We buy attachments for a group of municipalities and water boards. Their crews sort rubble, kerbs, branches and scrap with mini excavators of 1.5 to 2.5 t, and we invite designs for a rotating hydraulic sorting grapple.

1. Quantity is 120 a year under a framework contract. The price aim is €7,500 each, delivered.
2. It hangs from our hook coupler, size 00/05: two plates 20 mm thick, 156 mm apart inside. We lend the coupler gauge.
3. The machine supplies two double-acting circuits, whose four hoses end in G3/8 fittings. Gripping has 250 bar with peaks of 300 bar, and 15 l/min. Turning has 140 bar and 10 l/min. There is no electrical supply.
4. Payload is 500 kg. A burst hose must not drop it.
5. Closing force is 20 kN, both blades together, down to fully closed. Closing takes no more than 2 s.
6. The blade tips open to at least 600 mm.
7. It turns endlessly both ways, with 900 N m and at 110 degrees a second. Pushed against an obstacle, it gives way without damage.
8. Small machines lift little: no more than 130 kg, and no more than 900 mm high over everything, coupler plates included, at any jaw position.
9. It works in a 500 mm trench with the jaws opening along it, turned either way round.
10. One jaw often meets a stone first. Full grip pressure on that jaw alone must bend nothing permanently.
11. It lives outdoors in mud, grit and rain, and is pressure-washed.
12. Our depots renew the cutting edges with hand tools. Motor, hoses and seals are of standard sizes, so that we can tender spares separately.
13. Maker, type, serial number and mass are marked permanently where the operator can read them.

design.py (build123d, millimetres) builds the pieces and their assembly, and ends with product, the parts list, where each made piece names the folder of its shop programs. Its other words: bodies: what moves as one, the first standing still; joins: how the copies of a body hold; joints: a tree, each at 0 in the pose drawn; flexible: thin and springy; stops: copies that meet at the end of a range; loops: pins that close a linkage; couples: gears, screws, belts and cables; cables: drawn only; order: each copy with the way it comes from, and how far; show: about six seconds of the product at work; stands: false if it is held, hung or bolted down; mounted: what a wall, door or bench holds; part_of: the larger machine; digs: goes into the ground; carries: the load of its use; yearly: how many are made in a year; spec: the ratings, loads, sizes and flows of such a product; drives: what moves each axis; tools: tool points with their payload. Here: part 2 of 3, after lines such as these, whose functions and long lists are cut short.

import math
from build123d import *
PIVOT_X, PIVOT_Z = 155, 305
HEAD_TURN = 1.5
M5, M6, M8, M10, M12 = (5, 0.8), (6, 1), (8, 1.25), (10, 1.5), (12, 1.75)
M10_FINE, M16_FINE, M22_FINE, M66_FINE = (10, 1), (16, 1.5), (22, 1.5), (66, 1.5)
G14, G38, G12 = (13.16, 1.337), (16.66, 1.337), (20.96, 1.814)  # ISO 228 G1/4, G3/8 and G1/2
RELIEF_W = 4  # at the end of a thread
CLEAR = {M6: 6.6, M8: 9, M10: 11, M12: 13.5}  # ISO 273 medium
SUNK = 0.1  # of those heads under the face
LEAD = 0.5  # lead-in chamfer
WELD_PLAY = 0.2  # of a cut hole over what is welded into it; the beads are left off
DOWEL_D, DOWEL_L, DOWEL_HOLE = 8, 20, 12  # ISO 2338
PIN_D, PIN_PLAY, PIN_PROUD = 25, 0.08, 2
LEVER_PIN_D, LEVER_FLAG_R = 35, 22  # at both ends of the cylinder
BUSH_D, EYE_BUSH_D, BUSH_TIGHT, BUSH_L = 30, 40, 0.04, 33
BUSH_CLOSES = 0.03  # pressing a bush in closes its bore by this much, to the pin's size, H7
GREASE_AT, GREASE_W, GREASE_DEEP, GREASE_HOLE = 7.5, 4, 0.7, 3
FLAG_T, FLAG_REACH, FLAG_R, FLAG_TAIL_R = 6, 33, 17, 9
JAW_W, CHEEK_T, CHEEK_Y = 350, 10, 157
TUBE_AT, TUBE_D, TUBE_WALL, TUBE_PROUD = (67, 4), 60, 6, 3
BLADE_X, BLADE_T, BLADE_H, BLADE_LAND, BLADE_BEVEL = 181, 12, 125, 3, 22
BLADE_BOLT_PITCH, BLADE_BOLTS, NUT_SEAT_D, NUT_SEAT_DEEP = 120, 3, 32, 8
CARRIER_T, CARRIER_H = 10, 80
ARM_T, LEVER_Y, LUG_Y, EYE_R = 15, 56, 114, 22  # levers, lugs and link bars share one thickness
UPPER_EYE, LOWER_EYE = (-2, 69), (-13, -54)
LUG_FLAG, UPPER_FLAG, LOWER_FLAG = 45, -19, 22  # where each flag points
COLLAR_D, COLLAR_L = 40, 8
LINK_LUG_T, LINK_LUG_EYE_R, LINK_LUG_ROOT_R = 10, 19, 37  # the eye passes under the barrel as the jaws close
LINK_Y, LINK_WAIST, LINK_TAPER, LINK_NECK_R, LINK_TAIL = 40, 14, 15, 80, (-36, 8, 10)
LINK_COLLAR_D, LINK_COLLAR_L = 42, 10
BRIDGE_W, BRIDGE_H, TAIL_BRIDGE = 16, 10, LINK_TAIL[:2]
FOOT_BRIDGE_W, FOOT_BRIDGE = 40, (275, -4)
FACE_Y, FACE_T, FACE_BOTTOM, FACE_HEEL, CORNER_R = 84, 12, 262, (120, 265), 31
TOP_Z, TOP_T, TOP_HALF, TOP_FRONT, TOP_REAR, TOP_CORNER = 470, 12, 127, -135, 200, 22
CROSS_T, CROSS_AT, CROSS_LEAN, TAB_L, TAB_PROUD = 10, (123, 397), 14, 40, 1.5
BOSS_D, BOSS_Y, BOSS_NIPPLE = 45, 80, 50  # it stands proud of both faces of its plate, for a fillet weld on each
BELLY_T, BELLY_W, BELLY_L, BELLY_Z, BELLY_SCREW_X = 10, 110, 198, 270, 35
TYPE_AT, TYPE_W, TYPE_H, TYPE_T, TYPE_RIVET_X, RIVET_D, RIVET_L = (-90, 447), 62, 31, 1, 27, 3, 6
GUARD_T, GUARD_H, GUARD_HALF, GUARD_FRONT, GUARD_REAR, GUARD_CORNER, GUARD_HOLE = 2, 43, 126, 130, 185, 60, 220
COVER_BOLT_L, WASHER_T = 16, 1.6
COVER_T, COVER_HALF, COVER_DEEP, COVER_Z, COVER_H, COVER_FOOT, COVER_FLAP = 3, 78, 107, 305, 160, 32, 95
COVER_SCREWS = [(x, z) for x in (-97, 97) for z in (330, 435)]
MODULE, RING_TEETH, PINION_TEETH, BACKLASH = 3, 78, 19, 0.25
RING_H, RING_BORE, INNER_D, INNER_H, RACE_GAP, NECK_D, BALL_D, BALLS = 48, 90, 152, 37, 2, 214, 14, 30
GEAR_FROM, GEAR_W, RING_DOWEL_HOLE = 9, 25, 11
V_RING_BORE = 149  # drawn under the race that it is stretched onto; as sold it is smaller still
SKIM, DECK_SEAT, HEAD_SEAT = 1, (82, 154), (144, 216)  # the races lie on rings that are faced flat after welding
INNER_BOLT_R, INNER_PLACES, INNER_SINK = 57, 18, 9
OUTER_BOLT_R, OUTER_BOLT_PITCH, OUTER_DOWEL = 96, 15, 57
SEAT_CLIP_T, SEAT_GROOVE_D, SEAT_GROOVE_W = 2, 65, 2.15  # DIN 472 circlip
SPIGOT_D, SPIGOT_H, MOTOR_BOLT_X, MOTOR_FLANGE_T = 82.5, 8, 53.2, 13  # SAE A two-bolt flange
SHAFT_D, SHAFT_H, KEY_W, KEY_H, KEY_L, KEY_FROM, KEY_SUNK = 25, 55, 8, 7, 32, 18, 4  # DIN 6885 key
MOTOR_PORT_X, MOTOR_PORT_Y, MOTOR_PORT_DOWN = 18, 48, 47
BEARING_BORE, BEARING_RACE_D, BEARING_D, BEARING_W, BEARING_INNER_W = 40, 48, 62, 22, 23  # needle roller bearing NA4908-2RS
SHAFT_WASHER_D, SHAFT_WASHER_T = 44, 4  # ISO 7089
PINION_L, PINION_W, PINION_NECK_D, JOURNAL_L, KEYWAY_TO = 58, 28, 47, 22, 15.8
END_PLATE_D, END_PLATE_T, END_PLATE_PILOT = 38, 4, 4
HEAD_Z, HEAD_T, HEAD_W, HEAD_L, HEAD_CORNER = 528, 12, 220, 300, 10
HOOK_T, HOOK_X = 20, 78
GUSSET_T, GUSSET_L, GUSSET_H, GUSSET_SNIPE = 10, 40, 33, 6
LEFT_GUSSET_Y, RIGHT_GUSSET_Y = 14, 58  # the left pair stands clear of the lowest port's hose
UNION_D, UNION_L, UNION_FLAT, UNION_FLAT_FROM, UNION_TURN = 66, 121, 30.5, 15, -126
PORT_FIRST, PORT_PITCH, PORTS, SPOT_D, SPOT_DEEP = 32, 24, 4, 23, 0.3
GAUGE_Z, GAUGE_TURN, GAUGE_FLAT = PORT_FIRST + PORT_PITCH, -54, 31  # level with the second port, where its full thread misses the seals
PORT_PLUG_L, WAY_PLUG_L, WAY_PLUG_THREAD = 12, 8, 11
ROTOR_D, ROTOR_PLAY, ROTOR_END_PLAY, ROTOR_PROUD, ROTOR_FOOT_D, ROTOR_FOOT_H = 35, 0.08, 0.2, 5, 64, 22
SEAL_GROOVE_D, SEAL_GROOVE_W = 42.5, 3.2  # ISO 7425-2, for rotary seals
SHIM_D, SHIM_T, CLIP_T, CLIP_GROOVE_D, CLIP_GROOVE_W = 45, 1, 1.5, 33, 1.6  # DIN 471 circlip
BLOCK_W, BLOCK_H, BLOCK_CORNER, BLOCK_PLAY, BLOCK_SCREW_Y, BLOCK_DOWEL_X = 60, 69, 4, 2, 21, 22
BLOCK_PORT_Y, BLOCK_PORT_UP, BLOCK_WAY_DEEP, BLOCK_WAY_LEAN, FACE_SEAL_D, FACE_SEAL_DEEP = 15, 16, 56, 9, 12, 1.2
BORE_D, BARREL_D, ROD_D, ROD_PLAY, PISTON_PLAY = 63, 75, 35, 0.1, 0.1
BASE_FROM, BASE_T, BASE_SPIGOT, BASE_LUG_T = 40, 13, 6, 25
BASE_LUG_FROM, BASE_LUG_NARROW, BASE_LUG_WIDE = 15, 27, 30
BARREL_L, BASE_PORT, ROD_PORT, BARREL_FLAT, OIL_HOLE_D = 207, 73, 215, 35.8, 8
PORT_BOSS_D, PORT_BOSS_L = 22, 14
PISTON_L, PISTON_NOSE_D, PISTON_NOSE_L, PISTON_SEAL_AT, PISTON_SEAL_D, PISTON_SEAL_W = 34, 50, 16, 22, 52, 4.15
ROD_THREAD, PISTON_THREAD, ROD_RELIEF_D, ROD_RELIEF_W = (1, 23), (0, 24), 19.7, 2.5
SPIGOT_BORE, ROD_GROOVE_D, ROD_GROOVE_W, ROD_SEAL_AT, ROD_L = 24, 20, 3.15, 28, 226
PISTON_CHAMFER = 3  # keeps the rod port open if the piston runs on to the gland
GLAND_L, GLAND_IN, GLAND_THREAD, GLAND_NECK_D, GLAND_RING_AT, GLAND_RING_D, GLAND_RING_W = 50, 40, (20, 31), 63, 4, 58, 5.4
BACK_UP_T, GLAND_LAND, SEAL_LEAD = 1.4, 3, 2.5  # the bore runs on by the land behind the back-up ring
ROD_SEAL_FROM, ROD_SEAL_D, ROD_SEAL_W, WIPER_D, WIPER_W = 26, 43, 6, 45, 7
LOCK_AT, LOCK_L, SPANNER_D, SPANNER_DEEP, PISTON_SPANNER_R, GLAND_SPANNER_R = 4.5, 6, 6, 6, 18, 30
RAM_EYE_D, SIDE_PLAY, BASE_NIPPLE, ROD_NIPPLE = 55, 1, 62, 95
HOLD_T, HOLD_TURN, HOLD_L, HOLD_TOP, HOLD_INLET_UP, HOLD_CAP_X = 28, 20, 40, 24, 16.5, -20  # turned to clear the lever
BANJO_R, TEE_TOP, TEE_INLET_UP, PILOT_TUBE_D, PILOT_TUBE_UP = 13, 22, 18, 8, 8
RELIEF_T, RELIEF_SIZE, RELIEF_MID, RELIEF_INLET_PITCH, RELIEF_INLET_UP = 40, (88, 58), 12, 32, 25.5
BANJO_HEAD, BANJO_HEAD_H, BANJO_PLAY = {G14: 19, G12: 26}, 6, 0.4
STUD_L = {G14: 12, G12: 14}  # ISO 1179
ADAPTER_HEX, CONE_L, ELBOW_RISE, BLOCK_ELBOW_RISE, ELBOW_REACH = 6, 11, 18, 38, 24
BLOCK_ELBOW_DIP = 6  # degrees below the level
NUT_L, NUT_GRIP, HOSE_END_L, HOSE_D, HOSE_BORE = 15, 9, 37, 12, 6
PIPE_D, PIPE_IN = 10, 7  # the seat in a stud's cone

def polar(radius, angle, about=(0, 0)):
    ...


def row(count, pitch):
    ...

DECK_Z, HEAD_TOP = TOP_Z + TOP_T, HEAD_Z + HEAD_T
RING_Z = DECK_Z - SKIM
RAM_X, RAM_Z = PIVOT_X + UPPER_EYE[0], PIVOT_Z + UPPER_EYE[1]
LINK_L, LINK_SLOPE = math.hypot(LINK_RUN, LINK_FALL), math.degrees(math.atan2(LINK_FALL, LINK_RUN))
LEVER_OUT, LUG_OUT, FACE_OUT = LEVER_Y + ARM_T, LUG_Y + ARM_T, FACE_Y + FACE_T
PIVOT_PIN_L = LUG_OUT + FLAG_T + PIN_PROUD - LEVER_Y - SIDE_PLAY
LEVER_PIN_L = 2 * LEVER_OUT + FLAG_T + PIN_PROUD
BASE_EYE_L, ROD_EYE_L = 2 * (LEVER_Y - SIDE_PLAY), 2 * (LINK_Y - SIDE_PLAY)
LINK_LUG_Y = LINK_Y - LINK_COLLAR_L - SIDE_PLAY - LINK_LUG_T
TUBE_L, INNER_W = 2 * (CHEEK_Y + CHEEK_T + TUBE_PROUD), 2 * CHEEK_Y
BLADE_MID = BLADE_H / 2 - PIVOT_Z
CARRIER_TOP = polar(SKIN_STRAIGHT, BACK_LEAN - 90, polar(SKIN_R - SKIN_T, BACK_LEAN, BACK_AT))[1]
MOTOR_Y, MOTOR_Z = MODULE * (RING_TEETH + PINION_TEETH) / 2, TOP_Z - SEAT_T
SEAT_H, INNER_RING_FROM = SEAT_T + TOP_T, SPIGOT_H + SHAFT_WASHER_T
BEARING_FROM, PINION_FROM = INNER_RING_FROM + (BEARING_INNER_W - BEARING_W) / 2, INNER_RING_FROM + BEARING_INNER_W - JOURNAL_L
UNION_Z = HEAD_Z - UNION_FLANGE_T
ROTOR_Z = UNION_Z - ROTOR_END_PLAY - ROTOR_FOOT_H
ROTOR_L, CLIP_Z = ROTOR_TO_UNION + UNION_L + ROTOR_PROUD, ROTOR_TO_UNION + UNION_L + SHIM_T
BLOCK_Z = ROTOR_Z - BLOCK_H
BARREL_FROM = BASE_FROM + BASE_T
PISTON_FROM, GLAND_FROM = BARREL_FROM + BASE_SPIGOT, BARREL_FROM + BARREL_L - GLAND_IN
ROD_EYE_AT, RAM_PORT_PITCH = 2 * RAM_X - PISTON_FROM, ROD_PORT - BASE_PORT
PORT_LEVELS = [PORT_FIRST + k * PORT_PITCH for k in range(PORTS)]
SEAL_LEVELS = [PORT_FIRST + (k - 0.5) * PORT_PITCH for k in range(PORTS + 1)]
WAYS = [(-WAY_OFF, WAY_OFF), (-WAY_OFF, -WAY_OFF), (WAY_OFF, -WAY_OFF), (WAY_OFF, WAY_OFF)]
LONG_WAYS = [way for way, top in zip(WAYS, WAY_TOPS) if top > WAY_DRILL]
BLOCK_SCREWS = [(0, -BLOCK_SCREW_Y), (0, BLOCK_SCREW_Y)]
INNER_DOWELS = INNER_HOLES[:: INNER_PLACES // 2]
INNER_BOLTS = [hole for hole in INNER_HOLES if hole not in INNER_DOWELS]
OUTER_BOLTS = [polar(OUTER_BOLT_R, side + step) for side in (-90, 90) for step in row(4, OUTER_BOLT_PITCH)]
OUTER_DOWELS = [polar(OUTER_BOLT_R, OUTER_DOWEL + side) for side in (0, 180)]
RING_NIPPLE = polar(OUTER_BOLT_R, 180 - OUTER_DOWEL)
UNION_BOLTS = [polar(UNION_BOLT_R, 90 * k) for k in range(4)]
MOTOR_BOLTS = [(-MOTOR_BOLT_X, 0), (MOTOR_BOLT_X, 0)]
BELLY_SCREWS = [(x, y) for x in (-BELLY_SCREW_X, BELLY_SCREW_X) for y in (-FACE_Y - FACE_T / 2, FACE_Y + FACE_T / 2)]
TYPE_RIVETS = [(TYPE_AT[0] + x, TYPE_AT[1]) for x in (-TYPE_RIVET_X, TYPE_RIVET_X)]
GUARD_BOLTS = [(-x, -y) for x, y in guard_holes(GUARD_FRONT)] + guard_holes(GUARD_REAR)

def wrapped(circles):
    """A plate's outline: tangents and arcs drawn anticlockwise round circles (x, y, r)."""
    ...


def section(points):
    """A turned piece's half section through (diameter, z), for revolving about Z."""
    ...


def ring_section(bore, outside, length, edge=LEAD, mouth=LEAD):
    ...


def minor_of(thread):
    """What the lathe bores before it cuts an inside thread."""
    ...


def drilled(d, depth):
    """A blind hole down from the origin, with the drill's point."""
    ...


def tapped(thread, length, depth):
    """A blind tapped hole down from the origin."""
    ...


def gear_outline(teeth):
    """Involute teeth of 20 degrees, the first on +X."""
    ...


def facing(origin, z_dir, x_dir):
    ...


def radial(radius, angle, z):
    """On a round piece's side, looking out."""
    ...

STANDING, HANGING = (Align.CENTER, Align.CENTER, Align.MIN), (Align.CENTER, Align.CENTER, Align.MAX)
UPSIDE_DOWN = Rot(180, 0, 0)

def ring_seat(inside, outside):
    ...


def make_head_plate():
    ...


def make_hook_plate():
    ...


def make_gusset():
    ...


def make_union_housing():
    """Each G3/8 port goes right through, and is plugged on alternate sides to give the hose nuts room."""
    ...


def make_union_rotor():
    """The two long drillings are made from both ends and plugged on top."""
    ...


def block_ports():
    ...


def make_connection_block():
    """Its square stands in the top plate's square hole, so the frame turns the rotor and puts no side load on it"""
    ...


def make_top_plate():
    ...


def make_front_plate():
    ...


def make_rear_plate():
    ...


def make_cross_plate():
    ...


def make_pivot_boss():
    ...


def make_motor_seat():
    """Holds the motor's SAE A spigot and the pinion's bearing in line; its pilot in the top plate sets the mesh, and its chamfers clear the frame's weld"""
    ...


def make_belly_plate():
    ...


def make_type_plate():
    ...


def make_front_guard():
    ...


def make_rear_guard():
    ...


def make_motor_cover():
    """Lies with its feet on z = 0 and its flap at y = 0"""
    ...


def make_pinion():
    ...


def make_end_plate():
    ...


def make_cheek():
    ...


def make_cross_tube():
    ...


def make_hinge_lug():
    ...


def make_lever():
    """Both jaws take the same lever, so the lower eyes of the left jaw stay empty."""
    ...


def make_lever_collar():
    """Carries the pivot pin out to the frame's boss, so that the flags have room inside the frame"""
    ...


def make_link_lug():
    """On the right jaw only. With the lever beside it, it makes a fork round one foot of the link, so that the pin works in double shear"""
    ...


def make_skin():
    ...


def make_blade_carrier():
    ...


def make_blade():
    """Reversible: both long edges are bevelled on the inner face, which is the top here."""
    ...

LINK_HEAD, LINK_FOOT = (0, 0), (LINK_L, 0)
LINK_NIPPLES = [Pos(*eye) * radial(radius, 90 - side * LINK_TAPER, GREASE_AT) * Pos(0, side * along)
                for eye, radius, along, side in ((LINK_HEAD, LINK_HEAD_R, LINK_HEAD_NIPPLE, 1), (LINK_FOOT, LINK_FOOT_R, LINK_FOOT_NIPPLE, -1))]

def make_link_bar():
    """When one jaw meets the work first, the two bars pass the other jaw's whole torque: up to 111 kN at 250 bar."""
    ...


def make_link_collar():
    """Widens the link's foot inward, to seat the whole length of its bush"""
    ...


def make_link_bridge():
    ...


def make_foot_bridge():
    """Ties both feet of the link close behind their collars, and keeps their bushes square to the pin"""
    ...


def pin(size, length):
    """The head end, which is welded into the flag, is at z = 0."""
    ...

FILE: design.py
def make_pivot_pin():
    return pin(PIN_D, PIVOT_PIN_L)


def make_lever_pin():
    return pin(LEVER_PIN_D, LEVER_PIN_L)


def make_link_pin():
    return pin(PIN_D, LEVER_PIN_L)


def flag_blank(pin_d, radius):
    with BuildSketch() as blank:
        add(wrapped([(0, 0, radius), (FLAG_REACH, 0, FLAG_TAIL_R)]))
        Circle((pin_d + WELD_PLAY) / 2, mode=Mode.SUBTRACT)
        with Locations((FLAG_REACH, 0)):
            Circle(CLEAR[M8] / 2, mode=Mode.SUBTRACT)
    return blank.sketch


def make_flag():
    with BuildPart() as flag:
        extrude(flag_blank(PIN_D, FLAG_R), FLAG_T)
    return flag.part


def make_lever_flag():
    with BuildPart() as flag:
        extrude(flag_blank(LEVER_PIN_D, LEVER_FLAG_R), FLAG_T)
    return flag.part


def bush(pin_d, seat_d, length):
    """Hardened steel, a little softer than its pin. Grease runs round the outer groove and in through the hole, so the whole bore bears"""
    outside = seat_d + BUSH_TIGHT
    with BuildPart() as sleeve:
        revolve(ring_section(pin_d + BUSH_CLOSES, outside, length), Axis.Z)
        extrude(Plane.XY.offset(GREASE_AT) * ring_seat(outside - 2 * GREASE_DEEP, outside), GREASE_W / 2, both=True, mode=Mode.SUBTRACT)
        with Locations(radial(outside / 2, 0, GREASE_AT)):
            Cylinder(GREASE_HOLE / 2, outside / 2, align=HANGING, mode=Mode.SUBTRACT)
    return sleeve.part


def make_long_bush():
    return bush(PIN_D, BUSH_D, BUSH_L)


def make_short_bush():
    return bush(PIN_D, BUSH_D, ARM_T + LINK_COLLAR_L)


def make_eye_bush():
    return bush(LEVER_PIN_D, EYE_BUSH_D, ARM_T)


# Cylinder

BACK_UP_AT = GLAND_RING_AT + GLAND_RING_W - BACK_UP_T
GLAND_START = BARREL_L - GLAND_IN
BORE_END = GLAND_START + GLAND_RING_AT + GLAND_RING_W + GLAND_LAND
BARREL_PORTS = [BASE_PORT - BARREL_FROM, ROD_PORT - BARREL_FROM]
# The barrel's mouth, from the bore outward: lead-in for the seals, thread relief, M66 x 1.5 and a plain end for the locking screw
BARREL_THREAD, BARREL_RELIEF_D = (GLAND_START + GLAND_THREAD[0], GLAND_START + GLAND_THREAD[1] + 1), M66_FINE[0] + LEAD
BARREL_MOUTH = [(BORE_D, BORE_END), (minor_of(M66_FINE), BORE_END + SEAL_LEAD),
                (minor_of(M66_FINE), BARREL_THREAD[0] - RELIEF_W), (BARREL_RELIEF_D, BARREL_THREAD[0] - RELIEF_W),
                (BARREL_RELIEF_D, BARREL_THREAD[0]), (M66_FINE[0], BARREL_THREAD[0]), (M66_FINE[0], BARREL_THREAD[1]), (BARREL_RELIEF_D, BARREL_THREAD[1]),
                (BARREL_RELIEF_D, BARREL_L - LEAD), (BARREL_RELIEF_D + 1, BARREL_L)]


def make_barrel():
    with BuildPart() as barrel:
        revolve(section([(BORE_D + 1, 0), (BARREL_D - 6, 0), (BARREL_D, 3), (BARREL_D, BARREL_L - LEAD),
                         (BARREL_D - 1, BARREL_L), *reversed(BARREL_MOUTH), (BORE_D, LEAD)]), Axis.Z)
        with Locations(*[radial(BARREL_FLAT, 0, z) for z in BARREL_PORTS]):
            Cylinder(PORT_BOSS_D / 2, 5, align=STANDING, mode=Mode.SUBTRACT)
            Cylinder(OIL_HOLE_D / 2, BARREL_FLAT, align=HANGING, mode=Mode.SUBTRACT)
        with Locations(radial(BARREL_D / 2, 90, BARREL_L - LOCK_AT)):
            Cylinder(M5[0] / 2, BARREL_D / 2, align=HANGING, mode=Mode.SUBTRACT)
    return barrel.part


def make_cylinder_base():
    spigot = BORE_D - PISTON_PLAY
    with BuildPart() as base:
        revolve(section([(0, 0), (BARREL_D - 2, 0), (BARREL_D, 1), (BARREL_D, BASE_T - 3), (BARREL_D - 6, BASE_T), (spigot, BASE_T),
                         (spigot, BASE_T + BASE_SPIGOT - 1), (spigot - 2, BASE_T + BASE_SPIGOT), (0, BASE_T + BASE_SPIGOT)]), Axis.Z)
    return base.part


def base_lug_blank():
    with BuildSketch() as blank:
        Polygon((BASE_LUG_FROM, -BASE_LUG_NARROW), (BASE_FROM, -BASE_LUG_WIDE), (BASE_FROM, BASE_LUG_WIDE), (BASE_LUG_FROM, BASE_LUG_NARROW), align=None)
        Circle((RAM_EYE_D + WELD_PLAY) / 2, mode=Mode.SUBTRACT)
    return blank.sketch


def make_base_lug():
    with BuildPart() as lug:
        extrude(base_lug_blank(), BASE_LUG_T)
    return lug.part


def ram_eye(length):
    with BuildPart() as eye:
        revolve(ring_section(EYE_BUSH_D, RAM_EYE_D, length), Axis.Z)
        with Locations(radial(RAM_EYE_D / 2, 0, length / 2)):
            Cylinder(M6[0] / 2, RAM_EYE_D / 2, align=HANGING, mode=Mode.SUBTRACT)
    return eye.part


def make_base_eye():
    return ram_eye(BASE_EYE_L)


def make_rod_eye():
    return ram_eye(ROD_EYE_L)


def make_port_boss():
    with BuildPart() as boss:
        revolve(ring_section(G14[0], PORT_BOSS_D - WELD_PLAY, PORT_BOSS_L, mouth=0.2), Axis.Z)
    return boss.part


def make_rod():
    """Its thread starts just inside the piston's nose, and a spigot with an O-ring centres the piston."""
    spigot, d, spigot_from, groove_to = SPIGOT_BORE - ROD_PLAY, ROD_D - ROD_PLAY, ROD_THREAD[1] + ROD_RELIEF_W, ROD_SEAL_AT + ROD_GROOVE_W
    with BuildPart() as rod:
        revolve(section([(0, ROD_THREAD[0]), (M22_FINE[0] - 2, ROD_THREAD[0]), (M22_FINE[0], ROD_THREAD[0] + 1), (M22_FINE[0], ROD_THREAD[1]), (ROD_RELIEF_D, ROD_THREAD[1]),
                         (ROD_RELIEF_D, spigot_from), (spigot - 1, spigot_from), (spigot, spigot_from + LEAD), (spigot, ROD_SEAL_AT), (ROD_GROOVE_D, ROD_SEAL_AT), (ROD_GROOVE_D, groove_to),
                         (spigot, groove_to), (spigot, PISTON_L), (d - 1.6, PISTON_L), (d, PISTON_L + 3), (d, ROD_L), (0, ROD_L)]), Axis.Z)
        with Locations(Location((0, 0, ROD_EYE_AT), (0, 90, 0))):  # saddle for the eye
            Cylinder(RAM_EYE_D / 2, RAM_EYE_D, mode=Mode.SUBTRACT)
    return rod.part


def make_piston():
    d, groove_to = BORE_D - PISTON_PLAY, PISTON_SEAL_AT + PISTON_SEAL_W
    with BuildPart() as piston:
        revolve(section([(M22_FINE[0], 0), (PISTON_NOSE_D - 1, 0), (PISTON_NOSE_D, LEAD), (PISTON_NOSE_D, PISTON_NOSE_L), (d - 2, PISTON_NOSE_L), (d, PISTON_NOSE_L + 1),
                         (d, PISTON_SEAL_AT), (PISTON_SEAL_D, PISTON_SEAL_AT), (PISTON_SEAL_D, groove_to), (d, groove_to), (d, PISTON_L - PISTON_CHAMFER), (d - 2 * PISTON_CHAMFER, PISTON_L),
                         (SPIGOT_BORE + 1, PISTON_L), (SPIGOT_BORE, PISTON_L - 1.5), (SPIGOT_BORE, PISTON_THREAD[1]), (M22_FINE[0], PISTON_THREAD[1])]), Axis.Z)
        with Locations(radial(PISTON_NOSE_D / 2, 90, LOCK_AT)):
            Cylinder(M5[0] / 2, PISTON_NOSE_D / 2, align=HANGING, mode=Mode.SUBTRACT)
        with Locations(*[Pos(x, 0) * UPSIDE_DOWN for x in (-PISTON_SPANNER_R, PISTON_SPANNER_R)]):
            add(drilled(SPANNER_D, SPANNER_DEEP), mode=Mode.SUBTRACT)
    return piston.part


def make_gland():
    nose, ring_to, seal_to = BORE_D - PISTON_PLAY, GLAND_RING_AT + GLAND_RING_W, ROD_SEAL_FROM + ROD_SEAL_W
    with BuildPart() as gland:
        revolve(section([(ROD_D + 1, 0), (nose - 2, 0), (nose, 1), (nose, GLAND_RING_AT), (GLAND_RING_D, GLAND_RING_AT), (GLAND_RING_D, ring_to), (nose, ring_to),
                         (nose, GLAND_THREAD[0]), (M66_FINE[0] - 2, GLAND_THREAD[0]), (M66_FINE[0], GLAND_THREAD[0] + 1),
                         (M66_FINE[0], GLAND_THREAD[1]), (GLAND_NECK_D, GLAND_THREAD[1]),
                         (GLAND_NECK_D, GLAND_IN), (BARREL_D, GLAND_IN), (BARREL_D, GLAND_L - 1), (BARREL_D - 2, GLAND_L), (WIPER_D + 1, GLAND_L), (WIPER_D, GLAND_L - LEAD),
                         (WIPER_D, GLAND_L - WIPER_W), (ROD_D + 1, GLAND_L - WIPER_W), (ROD_D, GLAND_L - WIPER_W - LEAD),
                         (ROD_D, seal_to), (ROD_SEAL_D, seal_to), (ROD_SEAL_D, ROD_SEAL_FROM),
                         (ROD_D, ROD_SEAL_FROM), (ROD_D, LEAD)]), Axis.Z)
        with Locations((0, -GLAND_SPANNER_R, GLAND_L), (0, GLAND_SPANNER_R, GLAND_L)):
            add(drilled(SPANNER_D, SPANNER_DEEP), mode=Mode.SUBTRACT)
    return gland.part


# Bought units

BALL_CIRCLE_R, BALL_Z = (INNER_D + RACE_GAP) / 2, (GEAR_FROM + INNER_H) / 2


def make_inner_race():
    with BuildPart() as race:
        revolve(ring_section(RING_BORE, INNER_D, INNER_H, edge=1, mouth=1), Axis.Z)
        with Locations((0, 0, BALL_Z)):
            Torus(BALL_CIRCLE_R, BALL_D / 2 - 0.4, mode=Mode.SUBTRACT)
            with PolarLocations(BALL_CIRCLE_R, BALLS, 6):
                Sphere(BALL_D / 2, rotation=(0, 90, 0))
        with Locations(*[(x, y, INNER_H) for x, y in INNER_BOLTS]):
            CounterBoreHole(CLEAR[M8] / 2, 7.5, INNER_SINK)
        with Locations(*[Pos(x, y) * UPSIDE_DOWN for x, y in INNER_DOWELS]):
            add(drilled(DOWEL_D + 0.02, RING_DOWEL_HOLE), mode=Mode.SUBTRACT)
    return race.part


def make_outer_race():
    with BuildPart() as race:
        extrude(Plane.XY.offset(GEAR_FROM) * gear_outline(RING_TEETH), GEAR_W)
        with Locations((0, 0, RING_H)):
            Cylinder(NECK_D / 2, RING_H - GEAR_FROM, align=HANGING)
        Hole(INNER_D / 2 + RACE_GAP)
        with Locations((0, 0, BALL_Z)):
            Torus(BALL_CIRCLE_R, BALL_D / 2 + 0.03, mode=Mode.SUBTRACT)
        with Locations(*[(x, y, RING_H) for x, y in OUTER_BOLTS]):
            add(tapped(M10, 22, 26), mode=Mode.SUBTRACT)
        with Locations(*[(x, y, RING_H) for x, y in OUTER_DOWELS]):
            add(drilled(DOWEL_D + 0.02, RING_DOWEL_HOLE), mode=Mode.SUBTRACT)
        with Locations((*RING_NIPPLE, RING_H)):
            add(drilled(4, RING_H - BALL_Z), mode=Mode.SUBTRACT)
        with Locations(radial(OUTER_BOLT_R, 180 - OUTER_DOWEL, BALL_Z)):
            Cylinder(1.5, OUTER_BOLT_R - BALL_CIRCLE_R, align=HANGING, mode=Mode.SUBTRACT)
    return race.part


def make_v_ring():
    """Its lip is drawn a little into the outer race, on which it presses."""
    with BuildPart() as ring:
        revolve(section([(V_RING_BORE, 0), (INNER_D + 13, 0), (INNER_D + 13, 3.4), (INNER_D + 5, 4), (INNER_D + 13, 7.2), (INNER_D + 11, GEAR_FROM - SKIM + 0.3), (INNER_D, 4.5), (V_RING_BORE, 4.5)]), Axis.Z)
    return ring.part


def motor_ports():
    return [facing((side * MOTOR_PORT_X, -MOTOR_PORT_Y, -MOTOR_PORT_DOWN), (0, -1, 0), (side, 0, 0)) for side in (-1, 1)]


def make_motor():
    """Orbital motor, 125 cm3 a turn, hanging from its flange face at z = 0."""
    middle = (0, 0, MOTOR_PORT_Y - 1)
    with BuildPart() as motor:
        extrude(wrapped([(MOTOR_BOLT_X, 0, 13), middle, (-MOTOR_BOLT_X, 0, 13), middle]), -MOTOR_FLANGE_T)
        revolve(section([(0, -126), (70, -126), (84, -120), (84, -112), (86, -112), (86, -84), (82, -84), (82, -76),
                         (78, -72), (78, 0), (SPIGOT_D - 0.05, 0), (SPIGOT_D - 0.05, SPIGOT_H - LEAD),
                         (SPIGOT_D - 1, SPIGOT_H), (60, SPIGOT_H), (60, SPIGOT_H - 2), (0, SPIGOT_H - 2)]), Axis.Z)
        with Locations((0, -MOTOR_PORT_Y, -MOTOR_PORT_DOWN)):
            Box(72, MOTOR_PORT_Y, 44, align=(Align.CENTER, Align.MIN, Align.CENTER))
        with Locations((0, 0, -126)):
            with PolarLocations(27, 7):
                Cylinder(6, 5, align=HANGING)
        with Locations((0, 0, -70)):
            Cylinder(15.02, 80, align=STANDING, mode=Mode.SUBTRACT)
        with Locations((0, 0, -20)):
            Cylinder(21.02, 10.1, mode=Mode.SUBTRACT)
        with Locations(*MOTOR_BOLTS):
            Hole(CLEAR[M12] / 2)
        with Locations(*motor_ports()):
            Cylinder(G12[0] / 2, 16, align=HANGING, mode=Mode.SUBTRACT)
    return motor.part


def make_motor_shaft():
    d = SHAFT_D - 0.02
    with BuildPart() as shaft:
        revolve(section([(0, -69), (30, -69), (30, -25), (42, -25), (42, -15), (30, -15), (30, SPIGOT_H), (d, SPIGOT_H), (d, SHAFT_H - 1), (d - 2, SHAFT_H), (0, SHAFT_H)]), Axis.Z)
        with BuildSketch(Plane(radial(SHAFT_D / 2 - KEY_SUNK, 0, KEY_FROM + KEY_L / 2))):
            SlotOverall(KEY_L, KEY_W)
        extrude(amount=KEY_H, mode=Mode.SUBTRACT)
        with Locations((0, 0, SHAFT_H)):
            add(tapped(M8, 20, 24), mode=Mode.SUBTRACT)
    return shaft.part


def make_key():
    with BuildPart() as key:
        with BuildSketch():
            SlotOverall(KEY_L, KEY_W)
        extrude(amount=KEY_H)
    return key.part


def make_bearing_inner():
    with BuildPart() as ring:
        revolve(ring_section(BEARING_BORE, BEARING_RACE_D, BEARING_INNER_W, mouth=0.6), Axis.Z)
    return ring.part


def make_bearing_outer():
    """With its needles and both seals, drawn as one ring"""
    with BuildPart() as ring:
        revolve(ring_section(BEARING_RACE_D + 0.04, BEARING_D, BEARING_W, edge=0.6), Axis.Z)
    return ring.part


def hexagon(flats, z):
    with BuildSketch(Plane.XY.offset(z)) as outline:
        RegularPolygon(flats / 2, 6, major_radius=False)
    return outline.sketch


def hex_body(flats, height, z=0):
    """A hexagon with its corners turned off."""
    with BuildPart() as body:
        extrude(hexagon(flats, z), height)
        revolve(section([(0, z), (flats, z), (1.2 * flats, z + 0.06 * flats), (1.2 * flats, z + height - 0.06 * flats), (flats, z + height), (0, z + height)]),
                Axis.Z, mode=Mode.INTERSECT)
    return body.part


def shank(d, length):
    return [(0, -length), (d - 1.2, -length), (d, 0.6 - length)]


def socket_screw(profile, key, deep):
    with BuildPart() as screw:
        revolve(section(profile), Axis.Z)
        extrude(hexagon(key, profile[-1][1]), -deep, mode=Mode.SUBTRACT)
    return screw.part


def make_cap_screw(d, length):
    head, key = {8: (13, 6), 10: (16, 8), 12: (18, 10)}[d]
    return socket_screw([*shank(d, length), (d, 0), (head, 0), (head, 0.9 * d), (head - 0.18 * d, d), (0, d)], key, 0.55 * d)


def make_countersunk_screw(d, length):
    return socket_screw([*shank(d, length), (d, -0.62 * d), (2.24 * d, 0), (0, 0)], {6: 4, 8: 5, 12: 8}[d], 0.44 * d)


def make_set_screw():
    return socket_screw([*shank(M5[0], LOCK_L), (M5[0], 0), (0, 0)], 2.5, 2)


def make_drilling_plug():
    return socket_screw([*shank(M10_FINE[0], WAY_PLUG_L), (M10_FINE[0], 0), (0, 0)], 5, 4)


def make_port_plug():
    return socket_screw([*shank(G38[0], PORT_PLUG_L), (G38[0], 0), (22, 0), (22, 2.5), (21, 3), (0, 3)], 8, 5)

def make_flag_screw():
    with BuildPart() as screw:
        revolve(section([*shank(M8[0], 16), (M8[0], 0), (14, 0), (14, 0.7), (0, 0.7)]), Axis.Z)
        with BuildSketch(Plane.XZ):
            with BuildLine():
                Polyline((2.9, 4.4), (0, 4.4), (0, 0.7), (7, 0.7))
                RadiusArc((2.9, 4.4), (7, 0.7), 7)
            make_face()
        revolve(axis=Axis.Z)
        extrude(hexagon(5, 4.4), -2.6, mode=Mode.SUBTRACT)
    return screw.part


def make_cover_bolt():
    with BuildPart() as bolt:
        revolve(section([*shank(M8[0], COVER_BOLT_L - WASHER_T), (M8[0], 0), (16, 0), (16, WASHER_T), (0, WASHER_T)]), Axis.Z)
        add(hex_body(13, 5.3, WASHER_T))
    return bolt.part


def make_blade_nut():
    with BuildPart() as nut:
        add(hex_body(18, 10.8))
        Hole(M12[0] / 2)
    return nut.part


def make_washer(bore, outside, thickness):
    with BuildPart() as washer:
        Cylinder(outside / 2, thickness, align=STANDING)
        Hole(bore / 2)
    return washer.part


def make_plain_pin(d, length):
    with BuildPart() as dowel:
        Cylinder(d / 2, length, align=STANDING)
        chamfer(dowel.edges().filter_by(GeomType.CIRCLE), 0.1 * d)
    return dowel.part


def make_o_ring(bore, cord):
    with BuildPart() as ring:
        Torus((bore + cord) / 2, cord / 2)
    return ring.part


def make_circlip():
    with BuildPart() as clip:
        with BuildSketch():
            with Locations((0, 0.8)):
                Circle(CLIP_GROOVE_D / 2 + 3.1)
            with Locations((-4.5, -19.5), (4.5, -19.5)):
                Circle(3.2)
                Circle(1.25, mode=Mode.SUBTRACT)
            Circle(CLIP_GROOVE_D / 2, mode=Mode.SUBTRACT)
            Rectangle(3, ROTOR_D, align=(Align.CENTER, Align.MAX), mode=Mode.SUBTRACT)
        extrude(amount=CLIP_T)
    return clip.part


def make_bearing_circlip():
    with BuildPart() as clip:
        with BuildSketch():
            Circle(SEAT_GROOVE_D / 2)
            with Locations((0, -1.3)):
                Circle(SEAT_GROOVE_D / 2 - 4.2, mode=Mode.SUBTRACT)
            with Locations((-9, -27.2), (9, -27.2)):
                Circle(3.2)
                Circle(1.25, mode=Mode.SUBTRACT)
            Rectangle(13, SEAT_GROOVE_D, align=(Align.CENTER, Align.MAX), mode=Mode.SUBTRACT)
        extrude(amount=SEAT_CLIP_T)
    return clip.part


def make_union_seal():
    """A double-acting polyurethane ring and the rubber ring that presses it on, drawn as one and a little into the rotor"""
    with BuildPart() as seal:
        revolve(ring_section(ROTOR_D - 1.1, SEAL_GROOVE_D, SEAL_GROOVE_W - 0.2, edge=0.8, mouth=0.7), Axis.Z)
    return seal.part


def make_piston_seal():
    with BuildPart() as seal:
        revolve(section([(PISTON_SEAL_D, 0), (BORE_D - 1, 0), (BORE_D + 1.2, 1.2), (BORE_D + 1.2, 2.6), (BORE_D - 1, 3.8), (PISTON_SEAL_D, 3.8), (PISTON_SEAL_D + 2, 1.9)]), Axis.Z)
    return seal.part


def make_rod_seal():
    with BuildPart() as seal:
        revolve(section([(ROD_D - 0.8, 0), (ROD_D + 2, 0), (ROD_D + 4, 3), (ROD_SEAL_D - 2, 0), (ROD_SEAL_D + 0.4, 0),
                         (ROD_SEAL_D - 0.2, ROD_SEAL_W - 0.3), (ROD_D + 0.2, ROD_SEAL_W - 0.3)]), Axis.Z)
    return seal.part


def make_wiper():
    with BuildPart() as wiper:
        revolve(section([(ROD_D + 3, 0), (WIPER_D + 0.1, 0), (WIPER_D + 0.1, WIPER_W), (WIPER_D - 4, WIPER_W), (ROD_D + 1, WIPER_W + 2), (ROD_D - 0.6, WIPER_W + 2)]), Axis.Z)
    return wiper.part


def make_grease_nipple():
    with BuildPart() as nipple:
        revolve(section([*shank(M6[0], 5), (M6[0], 0), (5.8, 3), (4.6, 5.5), (6.5, 7), (6.5, 8), (4, 10), (0, 10)]), Axis.Z)
        add(hex_body(7, 3))
        Hole(1)
    return nipple.part


def make_type_rivet():
    with BuildPart() as rivet:
        revolve(section([*shank(RIVET_D, RIVET_L), (RIVET_D, 0), (6, 0), (5.4, 1), (3.6, 1.7), (0, 2)]), Axis.Z)
    return rivet.part


def make_adapter():
    with BuildPart() as adapter:
        revolve(section([*shank(G14[0], STUD_L[G14]), (G14[0], ADAPTER_HEX), (M16_FINE[0], ADAPTER_HEX), (M16_FINE[0], ADAPTER_HEX + CONE_L), (0, ADAPTER_HEX + CONE_L)]), Axis.Z)
        add(hex_body(19, ADAPTER_HEX))
        with Locations((0, 0, ADAPTER_HEX + CONE_L)):
            CounterBoreHole(HOSE_BORE / 2, PIPE_D / 2 + 0.05, PIPE_IN)
    return adapter.part


def make_elbow(rise):
    """An adjustable elbow with its lock nut. The stud points down and the outlet along +X."""
    with BuildPart() as elbow:
        revolve(section([*shank(G14[0], STUD_L[G14]), (G14[0], 1), (17, 1), (17, rise + 7), (14, rise + 8.5), (0, rise + 8.5)]), Axis.Z)
        add(hex_body(19, ADAPTER_HEX))
        with Locations(radial(ELBOW_REACH, 0, rise)):
            Cylinder(7, ELBOW_REACH, align=HANGING)
            Cylinder(M16_FINE[0] / 2, CONE_L, align=HANGING)
            Cylinder(HOSE_BORE / 2, ELBOW_REACH, align=HANGING, mode=Mode.SUBTRACT)
        with Locations((0, 0, rise + 4)):
            Cylinder(HOSE_BORE / 2 + LEAD, rise + 4 + STUD_L[G14], align=HANGING, mode=Mode.SUBTRACT)
    return elbow.part


def make_hose_end():
    """Swivel nut and crimped ferrule."""
    with BuildPart() as end:
        add(hex_body(19, NUT_L))
        revolve(section([(0, NUT_L), (12, NUT_L), (12, NUT_L + 2), (17, NUT_L + 2), (17, HOSE_END_L - 1), (15, HOSE_END_L), (0, HOSE_END_L)]), Axis.Z)
        Cylinder(M16_FINE[0] / 2, NUT_GRIP, align=STANDING, mode=Mode.SUBTRACT)
        Hole(HOSE_BORE / 2)
    return end.part


def make_banjo_bolt(thread, valve_t):
    """Hollow, with a socket head that lies flush in a valve of that thickness."""
    head, grip = BANJO_HEAD[thread], valve_t - BANJO_HEAD_H
    with BuildPart() as bolt:
        add(socket_screw([*shank(thread[0], grip + STUD_L[thread]), (thread[0], 0), (head, 0), (head, BANJO_HEAD_H), (0, BANJO_HEAD_H)], 8, BANJO_HEAD_H))
        with Locations((0, 0, -grip - STUD_L[thread])):
            Cylinder(HOSE_BORE / 2 + LEAD, grip / 2 + STUD_L[thread] + HOSE_BORE, align=STANDING, mode=Mode.SUBTRACT)
        with Locations(radial(0, 0, -grip / 2)):
            Cylinder(HOSE_BORE / 2, thread[0], mode=Mode.SUBTRACT)
    return bolt.part


def cartridge_cap():
    """What stands out of a valve: the cartridge's hexagon, and the cap over its adjusting screw."""
    with BuildPart() as cap:
        add(hex_body(19, 5))
        revolve(section([(0, 5), (14, 5), (14, 11), (12, 12), (0, 12)]), Axis.Z)
    return cap.part


RELIEF_INLETS = [facing((-RELIEF_SIZE[0] / 2, RELIEF_MID - y, RELIEF_INLET_UP), (-1, 0, 0), (0, 1, 0)) for y in row(2, RELIEF_INLET_PITCH)]
HOLD_INLETS = [Rot(0, 0, HOLD_TURN) * radial(HOLD_L, 180, HOLD_INLET_UP), facing((-RAM_PORT_PITCH, TEE_TOP, TEE_INLET_UP), (0, 1, 0), (1, 0, 0))]


def make_holding_valve():
    """Bolted straight onto the piston side's port, so that no hose holds the load. The tube brings its pilot pressure from the tee on the rod side's port.
    Its inside and its face seals are left undrawn"""
    with BuildPart() as valve:
        with BuildSketch():
            add(wrapped([(0, 0, BANJO_R), (BANJO_R, HOLD_TOP, 0), (-HOLD_L, HOLD_TOP, 0), (-HOLD_L, -BANJO_R, 0)]), rotation=HOLD_TURN)
            with Locations((-RAM_PORT_PITCH, 0)):
                add(wrapped([(0, 0, BANJO_R), (BANJO_R, TEE_TOP, 0), (-BANJO_R, TEE_TOP, 0)]))
        extrude(amount=HOLD_T)
        with Locations(radial(0, 180, PILOT_TUBE_UP)):
            Cylinder(PILOT_TUBE_D / 2, RAM_PORT_PITCH, align=STANDING)
        with Locations(Rot(0, 0, HOLD_TURN) * Pos(HOLD_CAP_X, 0) * radial(HOLD_TOP, 90, HOLD_T / 2)):
            add(cartridge_cap())
        with Locations((0, 0, HOLD_T), (-RAM_PORT_PITCH, 0, HOLD_T)):
            CounterBoreHole((G14[0] + BANJO_PLAY) / 2, (BANJO_HEAD[G14] + BANJO_PLAY) / 2, BANJO_HEAD_H)
        with Locations(*HOLD_INLETS):
            Cylinder(G14[0] / 2, STUD_L[G14] + 2, align=HANGING, mode=Mode.SUBTRACT)
    return valve.part


def make_relief_valve():
    """Bolted straight onto the motor's ports, with one cartridge for each way of turning. Its inside and its face seals are left undrawn"""
    with BuildPart() as valve:
        with BuildSketch():
            with Locations((0, RELIEF_MID)):
                RectangleRounded(*RELIEF_SIZE, 2)
        extrude(amount=RELIEF_T)
        with Locations(*[(x, RELIEF_MID + RELIEF_INLET_PITCH / 2, RELIEF_T) for x in row(2, 2 * MOTOR_PORT_X)]):
            add(cartridge_cap())
        with Locations(*[(x, 0, RELIEF_T) for x in row(2, 2 * MOTOR_PORT_X)]):
            CounterBoreHole((G12[0] + BANJO_PLAY) / 2, (BANJO_HEAD[G12] + BANJO_PLAY) / 2, BANJO_HEAD_H)
        with Locations(*RELIEF_INLETS):
            Cylinder(G14[0] / 2, STUD_L[G14] + 2, align=HANGING, mode=Mode.SUBTRACT)
    return valve.part


# Places

HEAD = Rot(0, 0, HEAD_TURN)
UNION = HEAD * Location((0, 0, UNION_Z), UNION_TURN)
MOTOR = Pos(0, MOTOR_Y, MOTOR_Z)
PINION_TURN = -90 - HEAD_TURN * RING_TEETH / PINION_TEETH  # a tooth stands in a gap of the ring
SHAFT = MOTOR * Rot(0, 0, PINION_TURN)
BLOCK = Pos(0, 0, BLOCK_Z)
RELIEF = facing((0, MOTOR_Y - MOTOR_PORT_Y, MOTOR_Z - MOTOR_PORT_DOWN), (0, -1, 0), (1, 0, 0))
RIGHT, LEFT = Pos(PIVOT_X, 0, PIVOT_Z), Location((-PIVOT_X, 0, PIVOT_Z), 180)
JAWS = (RIGHT, LEFT)
LINK = Pos(-RAM_X, 0, RAM_Z) * Rot(0, LINK_SLOPE, 0)


def upright(y, at=(0, 0), angle=0, side=-1):
    """In a plane across the pins: Z looks to the front (side -1) or rear (1), and X is raised by the angle."""
    x, z = polar(1, angle)
    return facing((at[0], y, at[1]), (0, side, 0), (x, 0, z))


def pair(inner, thickness):
    """Two like plates, front and rear."""
    return [upright(-inner), upright(inner + thickness)]


def ram(along):
    """On the cylinder's axis: Z runs from the base to the rod, and X looks to the front."""
    return facing((RAM_X - along, 0, RAM_Z), (-1, 0, 0), (0, -1, 0))


def blade_place(x, y=0, z=BLADE_MID):
    """On a jaw, with Z looking inboard and Y up."""
    return facing((x, y, z), (-1, 0, 0), (0, -1, 0))


BOSSES = [jaw * upright(side * BOSS_Y, angle=BOSS_NIPPLE, side=side) for jaw in JAWS for side in (-1, 1)]
BASE_EYE = upright(BASE_EYE_L / 2, (RAM_X, RAM_Z), BASE_NIPPLE)
ROD_EYE = upright(ROD_EYE_L / 2, (-RAM_X, RAM_Z), ROD_NIPPLE)
LINK_BARS = [LINK * place for place in pair(LINK_Y, ARM_T)]
LINK_FEET = [LINK * upright(side * (LINK_Y + ARM_T), LINK_FOOT, 90, -side) for side in (-1, 1)]  # on each bar's outer face, with Z looking inward
# Each flag lies on its plate with Z looking away from it
PIVOT_FLAGS = [jaw * upright(side * LUG_OUT, angle=LUG_FLAG, side=side) for jaw in JAWS for side in (-1, 1)]
LEVER_FLAGS = [RIGHT * upright(LEVER_OUT, UPPER_EYE, UPPER_FLAG, 1), LEFT * upright(-LEVER_OUT, UPPER_EYE, UPPER_FLAG)]
LINK_FLAG = RIGHT * upright(-LEVER_OUT, LOWER_EYE, LOWER_FLAG)
PIN_IN_FLAG = Pos(0, 0, FLAG_T + PIN_PROUD) * UPSIDE_DOWN
BLADE_BOLT_PLACES = [jaw * blade_place(BLADE_X, y) for jaw in JAWS for y in row(BLADE_BOLTS, BLADE_BOLT_PITCH)]
RAM_PORTS = [upright(-BARREL_FLAT - PORT_BOSS_L, (RAM_X - along, RAM_Z)) for along in (BASE_PORT, ROD_PORT)]
BLOCK_PORTS = [BLOCK * port for port in block_ports()]
BLOCK_ELBOW, RAM_ELBOW = BLOCK_PORTS[2] * Rot(0, 0, 90 + BLOCK_ELBOW_DIP), RAM_PORTS[0] * HOLD_INLETS[1]
SLEW_STUDS = [port for start, end in zip(BLOCK_PORTS, RELIEF_INLETS) for port in (start, RELIEF * end)]
ADAPTERS = [*SLEW_STUDS, BLOCK_PORTS[3], RAM_PORTS[0] * HOLD_INLETS[0]]
ON_ADAPTER = Pos(0, 0, ADAPTER_HEX + CONE_L - NUT_GRIP)
HOSE_ENDS = [BLOCK_ELBOW * radial(ELBOW_REACH - NUT_GRIP, 0, BLOCK_ELBOW_RISE), *[place * ON_ADAPTER for place in ADAPTERS[4:]],
             RAM_ELBOW * radial(ELBOW_REACH - NUT_GRIP, 0, ELBOW_RISE), *[place * ON_ADAPTER for place in SLEW_STUDS]]
NIPPLES = [*[place * radial(BOSS_D / 2, 0, BUSH_L - GREASE_AT) for place in BOSSES],
           BASE_EYE * radial(RAM_EYE_D / 2, 0, BASE_EYE_L / 2), ROD_EYE * radial(RAM_EYE_D / 2, 0, ROD_EYE_L / 2),
           *[bar * place for bar in LINK_BARS for place in LINK_NIPPLES], HEAD * Pos(*RING_NIPPLE, HEAD_TOP)]
EYE_BUSHES = [BASE_EYE, BASE_EYE * Pos(0, 0, BASE_EYE_L) * UPSIDE_DOWN, ROD_EYE, ROD_EYE * Pos(0, 0, ROD_EYE_L) * UPSIDE_DOWN, *[bar * Rot(0, 0, 90) for bar in LINK_BARS]]
PORT_PLUGS = [*[UNION * radial(UNION_FLAT - SPOT_DEEP, 0 if k % 2 else 180, z) for k, z in enumerate(PORT_LEVELS)], UNION * radial(GAUGE_FLAT, GAUGE_TURN, GAUGE_Z)]
SUPPLY_PORTS = [UNION * radial(UNION_FLAT - 4, 180 if k % 2 else 0, z) for k, z in enumerate(PORT_LEVELS)]
DOWELS = [*[Pos(x, y, DECK_Z - DOWEL_L / 2 - 1) for x, y in INNER_DOWELS], *[HEAD * Pos(x, y, HEAD_Z - DOWEL_L / 2 + 1) for x, y in OUTER_DOWELS],
          Pos(BLOCK_DOWEL_X, 0, ROTOR_Z - DOWEL_L / 2)]
M8_SEATS = [*[Pos(x, y, DECK_Z + GUARD_T) for x, y in GUARD_BOLTS], *[upright(FACE_OUT + COVER_T, at, side=1) for at in COVER_SCREWS]]

if __name__ == "__main__":
    hook_plate, gusset, cross_plate, pivot_boss = make_hook_plate(), make_gusset(), make_cross_plate(), make_pivot_boss()
    cheek, cross_tube, hinge_lug, lever, lever_collar = make_cheek(), make_cross_tube(), make_hinge_lug(), make_lever(), make_lever_collar()
    skin, blade_carrier, blade, link_bar, link_collar = make_skin(), make_blade_carrier(), make_blade(), make_link_bar(), make_link_collar()
    pivot_pin, lever_pin, flag, lever_flag, port_boss = make_pivot_pin(), make_lever_pin(), make_flag(), make_lever_flag(), make_port_boss()
    link_lug, long_bush, short_bush, eye_bush = make_link_lug(), make_long_bush(), make_short_bush(), make_eye_bush()
    ring_bolt, race_screw, block_screw, motor_screw = make_cap_screw(10, 30), make_cap_screw(8, 50), make_cap_screw(10, 80), make_cap_screw(12, 50)
    union_screw, belly_screw, blade_bolt = make_countersunk_screw(6, 20), make_countersunk_screw(6, 25), make_countersunk_screw(12, 25)
    cover_bolt, flag_screw, blade_nut, dowel = make_cover_bolt(), make_flag_screw(), make_blade_nut(), make_plain_pin(DOWEL_D, DOWEL_L)
    union_seal, face_seal, port_plug, way_plug = make_union_seal(), make_o_ring(9, 1.5), make_port_plug(), make_drilling_plug()
    nipple, type_rivet, set_screw, adapter, hose_end = make_grease_nipple(), make_type_rivet(), make_set_screw(), make_adapter(), make_hose_end()
    ram_banjo, motor_banjo = make_banjo_bolt(G14, HOLD_T), make_banjo_bolt(G12, RELIEF_T)
    assembly = Compound(children=[
        HEAD * Pos(0, 0, HEAD_Z) * make_head_plate(),  # Head plate-1
        *[HEAD * facing((x, 0, HEAD_TOP), (1, 0, 0), (0, 1, 0)) * hook_plate for x in (HOOK_X, -HOOK_X - HOOK_T)],  # Hook plate
        *[HEAD * Rot(0, 0, turn) * Pos(-HOOK_X, 0, HEAD_TOP) * place * gusset for turn, y in ((0, LEFT_GUSSET_Y), (180, RIGHT_GUSSET_Y)) for place in pair(y, GUSSET_T)],  # Gusset
        UNION * make_union_housing(),  # Union housing-1
        *[UNION * Pos(0, 0, z - SEAL_GROOVE_W / 2 + 0.1) * union_seal for z in SEAL_LEVELS],  # Union seal
        *[place * port_plug for place in PORT_PLUGS],  # Port plug
        *[HEAD * Pos(x, y, HEAD_TOP - SUNK) * union_screw for x, y in UNION_BOLTS],  # Union screw
        HEAD * Pos(0, 0, RING_Z) * make_outer_race(),  # Outer race-1
        *[HEAD * Pos(x, y, HEAD_TOP) * ring_bolt for x, y in OUTER_BOLTS],  # Ring bolt
        Pos(0, 0, TOP_Z) * make_top_plate(),  # Top plate-1
        upright(-FACE_Y) * make_front_plate(),  # Front plate-1
        upright(FACE_OUT) * make_rear_plate(),  # Rear plate-1
        *[Rot(0, 0, turn) * Pos(CROSS_AT[0], 0, CROSS_AT[1]) * Rot(0, -CROSS_LEAN, 0) * facing((-CROSS_T / 2, 0, 0), (1, 0, 0), (0, 1, 0)) * cross_plate for turn in (0, 180)],  # Cross plate
        *[place * pivot_boss for place in BOSSES],  # Pivot boss
        MOTOR * make_motor_seat(),  # Motor seat-1
        Pos(0, 0, BELLY_Z) * UPSIDE_DOWN * make_belly_plate(),  # Belly plate-1
        *[Pos(x, y, BELLY_Z - BELLY_T + SUNK) * UPSIDE_DOWN * belly_screw for x, y in BELLY_SCREWS],  # Belly screw
        upright(-FACE_OUT, TYPE_AT) * make_type_plate(),  # Type plate-1
        *[upright(-FACE_OUT - TYPE_T, at) * type_rivet for at in TYPE_RIVETS],  # Type rivet
        Pos(0, 0, RING_Z) * make_inner_race(),  # Inner race-1
        Pos(0, 0, DECK_Z) * make_v_ring(),  # V-ring-1
        *[Pos(x, y, RING_Z + INNER_H - INNER_SINK) * race_screw for x, y in INNER_BOLTS],  # Race screw
        *[place * dowel for place in DOWELS],  # Dowel
        Location((0, 0, DECK_Z), 180) * make_front_guard(),  # Front guard-1
        Pos(0, 0, DECK_Z) * make_rear_guard(),  # Rear guard-1
        upright(FACE_OUT, (0, COVER_Z), 180, 1) * make_motor_cover(),  # Motor cover-1
        *[place * cover_bolt for place in M8_SEATS],  # Cover bolt
        MOTOR * make_motor(),  # Motor-1
        *[MOTOR * Pos(x, y, -MOTOR_FLANGE_T) * UPSIDE_DOWN * motor_screw for x, y in MOTOR_BOLTS],  # Motor screw
        SHAFT * make_motor_shaft(),  # Motor shaft-1
        SHAFT * radial(SHAFT_D / 2 - KEY_SUNK, 0, KEY_FROM + KEY_L / 2) * make_key(),  # Key-1
        SHAFT * Pos(0, 0, SPIGOT_H) * make_washer(SHAFT_D, SHAFT_WASHER_D, SHAFT_WASHER_T),  # Shaft washer-1
        SHAFT * Pos(0, 0, PINION_FROM) * make_pinion(),  # Pinion-1
        SHAFT * Pos(0, 0, PINION_FROM + PINION_L) * make_end_plate(),  # End plate-1
        SHAFT * Pos(0, 0, PINION_FROM + PINION_L + END_PLATE_T - SUNK) * make_countersunk_screw(8, 35),  # Pinion screw-1
        MOTOR * Pos(0, 0, BEARING_FROM) * make_bearing_outer(),  # Bearing outer ring-1
        MOTOR * Pos(0, 0, BEARING_FROM - SEAT_CLIP_T) * make_bearing_circlip(),  # Bearing circlip-1
        MOTOR * Pos(0, 0, INNER_RING_FROM) * make_bearing_inner(),  # Bearing inner ring-1
        RELIEF * make_relief_valve(),  # Relief valve-1
        *[MOTOR * port * Pos(0, 0, RELIEF_T - BANJO_HEAD_H) * motor_banjo for port in motor_ports()],  # Motor banjo bolt
        Pos(0, 0, ROTOR_Z) * make_union_rotor(),  # Union rotor-1
        *[Pos(x, y, ROTOR_Z + ROTOR_L) * way_plug for x, y in LONG_WAYS],  # Drilling plug
        Pos(0, 0, UNION_Z + UNION_L) * make_washer(ROTOR_D, SHIM_D, SHIM_T),  # Union shim-1
        Pos(0, 0, ROTOR_Z + CLIP_Z) * Rot(0, 0, 180) * make_circlip(),  # Circlip-1
        BLOCK * make_connection_block(),  # Connection block-1
        *[Pos(x, y, ROTOR_Z - FACE_SEAL_DEEP / 2) * face_seal for x, y in WAYS],  # Block seal
        *[BLOCK * Pos(x, y) * UPSIDE_DOWN * block_screw for x, y in BLOCK_SCREWS],  # Block screw
        *[place * adapter for place in ADAPTERS],  # Adapter
        BLOCK_ELBOW * make_elbow(BLOCK_ELBOW_RISE),  # Block elbow-1
        RAM_ELBOW * make_elbow(ELBOW_RISE),  # Cylinder elbow-1
        *[place * hose_end for place in HOSE_ENDS],  # Hose end
        *[jaw * upright(TUBE_L / 2, TUBE_AT) * cross_tube for jaw in JAWS],  # Cross tube
        *[jaw * place * cheek for jaw in JAWS for place in pair(CHEEK_Y, CHEEK_T)],  # Cheek
        *[jaw * place * hinge_lug for jaw in JAWS for place in pair(LUG_Y, ARM_T)],  # Hinge lug
        *[jaw * place * lever for jaw in JAWS for place in pair(LEVER_Y, ARM_T)],  # Lever
        *[jaw * place * lever_collar for jaw in JAWS for place in pair(LEVER_OUT, COLLAR_L)],  # Lever collar
        *[RIGHT * place * link_lug for place in pair(LINK_LUG_Y, LINK_LUG_T)],  # Link lug
        *[jaw * upright(0) * skin for jaw in JAWS],  # Skin
        *[jaw * blade_place(BLADE_X, z=CARRIER_TOP - CARRIER_H / 2) * blade_carrier for jaw in JAWS],  # Blade carrier
        *[jaw * blade_place(BLADE_X + BLADE_T) * blade for jaw in JAWS],  # Blade
        *[place * Pos(0, 0, CARRIER_T - SUNK) * blade_bolt for place in BLADE_BOLT_PLACES],  # Blade bolt
        *[place * Pos(0, 0, NUT_SEAT_DEEP - BLADE_T) * UPSIDE_DOWN * blade_nut for place in BLADE_BOLT_PLACES],  # Blade nut
        *[place * link_bar for place in LINK_BARS],  # Link bar
        *[place * Pos(0, 0, ARM_T) * link_collar for place in LINK_FEET],  # Link collar
        LINK * upright(0, TAIL_BRIDGE, 90) * make_link_bridge(),  # Link bridge-1
        LINK * upright(0, FOOT_BRIDGE) * make_foot_bridge(),  # Foot bridge-1
        *[place * Pos(0, 0, BUSH_L) * UPSIDE_DOWN * long_bush for place in BOSSES],  # Long bush
        *[place * short_bush for place in LINK_FEET],  # Short bush
        *[place * eye_bush for place in EYE_BUSHES],  # Eye bush
        *[place * PIN_IN_FLAG * pivot_pin for place in PIVOT_FLAGS],  # Pivot pin
        *[place * PIN_IN_FLAG * lever_pin for place in LEVER_FLAGS],  # Lever pin
        LINK_FLAG * PIN_IN_FLAG * make_link_pin(),  # Link pin-1
        *[place * flag for place in (*PIVOT_FLAGS, LINK_FLAG)],  # Flag
        *[place * lever_flag for place in LEVER_FLAGS],  # Lever flag
        *[place * Pos(FLAG_REACH, 0, FLAG_T) * flag_screw for place in (*PIVOT_FLAGS, LINK_FLAG, *LEVER_FLAGS)],  # Flag screw
        *[place * nipple for place in NIPPLES],  # Grease nipple
        ram(BARREL_FROM) * make_barrel(),  # Barrel-1
        ram(BASE_FROM) * make_cylinder_base(),  # Cylinder base-1
        upright(BASE_LUG_T / 2, (RAM_X, RAM_Z), 180) * make_base_lug(),  # Base lug-1
        BASE_EYE * make_base_eye(),  # Base eye-1
        *[ram(along) * radial(BARREL_FLAT, 0, 0) * port_boss for along in (BASE_PORT, ROD_PORT)],  # Port boss
        RAM_PORTS[0] * make_holding_valve(),  # Holding valve-1
        *[place * Pos(0, 0, HOLD_T - BANJO_HEAD_H) * ram_banjo for place in RAM_PORTS],  # Cylinder banjo bolt
        ram(GLAND_FROM) * make_gland(),  # Gland-1
        ram(GLAND_FROM + (GLAND_RING_AT + BACK_UP_AT) / 2) * make_o_ring(GLAND_RING_D, 3),  # Gland seal-1
        ram(GLAND_FROM + BACK_UP_AT) * make_washer(GLAND_RING_D, BORE_D, BACK_UP_T),  # Back-up ring-1

        ram(GLAND_FROM + ROD_SEAL_FROM + 0.3) * make_rod_seal(),  # Rod seal-1
        ram(GLAND_FROM + GLAND_L - WIPER_W) * make_wiper(),  # Wiper-1
        ram(BARREL_FROM) * radial(GLAND_NECK_D / 2 + LOCK_L, 90, BARREL_L - LOCK_AT) * set_screw,  # Locking screw-1
        ram(PISTON_FROM) * make_rod(),  # Rod-1
        ROD_EYE * make_rod_eye(),  # Rod eye-1
        ram(PISTON_FROM) * make_piston(),  # Piston-1
        ram(PISTON_FROM + PISTON_SEAL_AT + 0.2) * make_piston_seal(),  # Piston seal-1
        ram(PISTON_FROM + ROD_SEAL_AT + ROD_GROOVE_W / 2) * make_o_ring(ROD_GROOVE_D, 2.5),  # Spigot seal-1
        ram(PISTON_FROM) * radial(M22_FINE[0] / 2 + LOCK_L, 90, LOCK_AT) * set_screw,  # Locking screw-2
    ])


def copies(name, *numbers):
    """Copies by their numbers."""
    return [f"{name}-{n}" for n in numbers]


def every(name, count):
    return copies(name, *range(1, count + 1))


def made(name, material, finish, **more):
    return {name: {"folder": name.lower().replace(" ", "_"), "material": material, "finish": finish, **more}}


def thread(male, size, start, end):
    return {"male": male, "d": size[0], "pitch": size[1], "from": list(start), "to": list(end)}


def stud(size, length):
    return thread(True, size, (0, 0, 0), (0, 0, -length))


def steel_part(name, grams, *threads, finish="zinc steel"):
    return {"bought": name, "material": "steel", "finish": finish, "grams": grams, "threads": list(threads)}


def rubber_part(name, material, grams):
    return {"bought": name, "material": material, "finish": "black rubber", "grams": grams}


def elbow_threads(rise):
    return stud(G14, STUD_L[G14]), thread(True, M16_FINE, (ELBOW_REACH - CONE_L, 0, rise), (ELBOW_REACH, 0, rise))
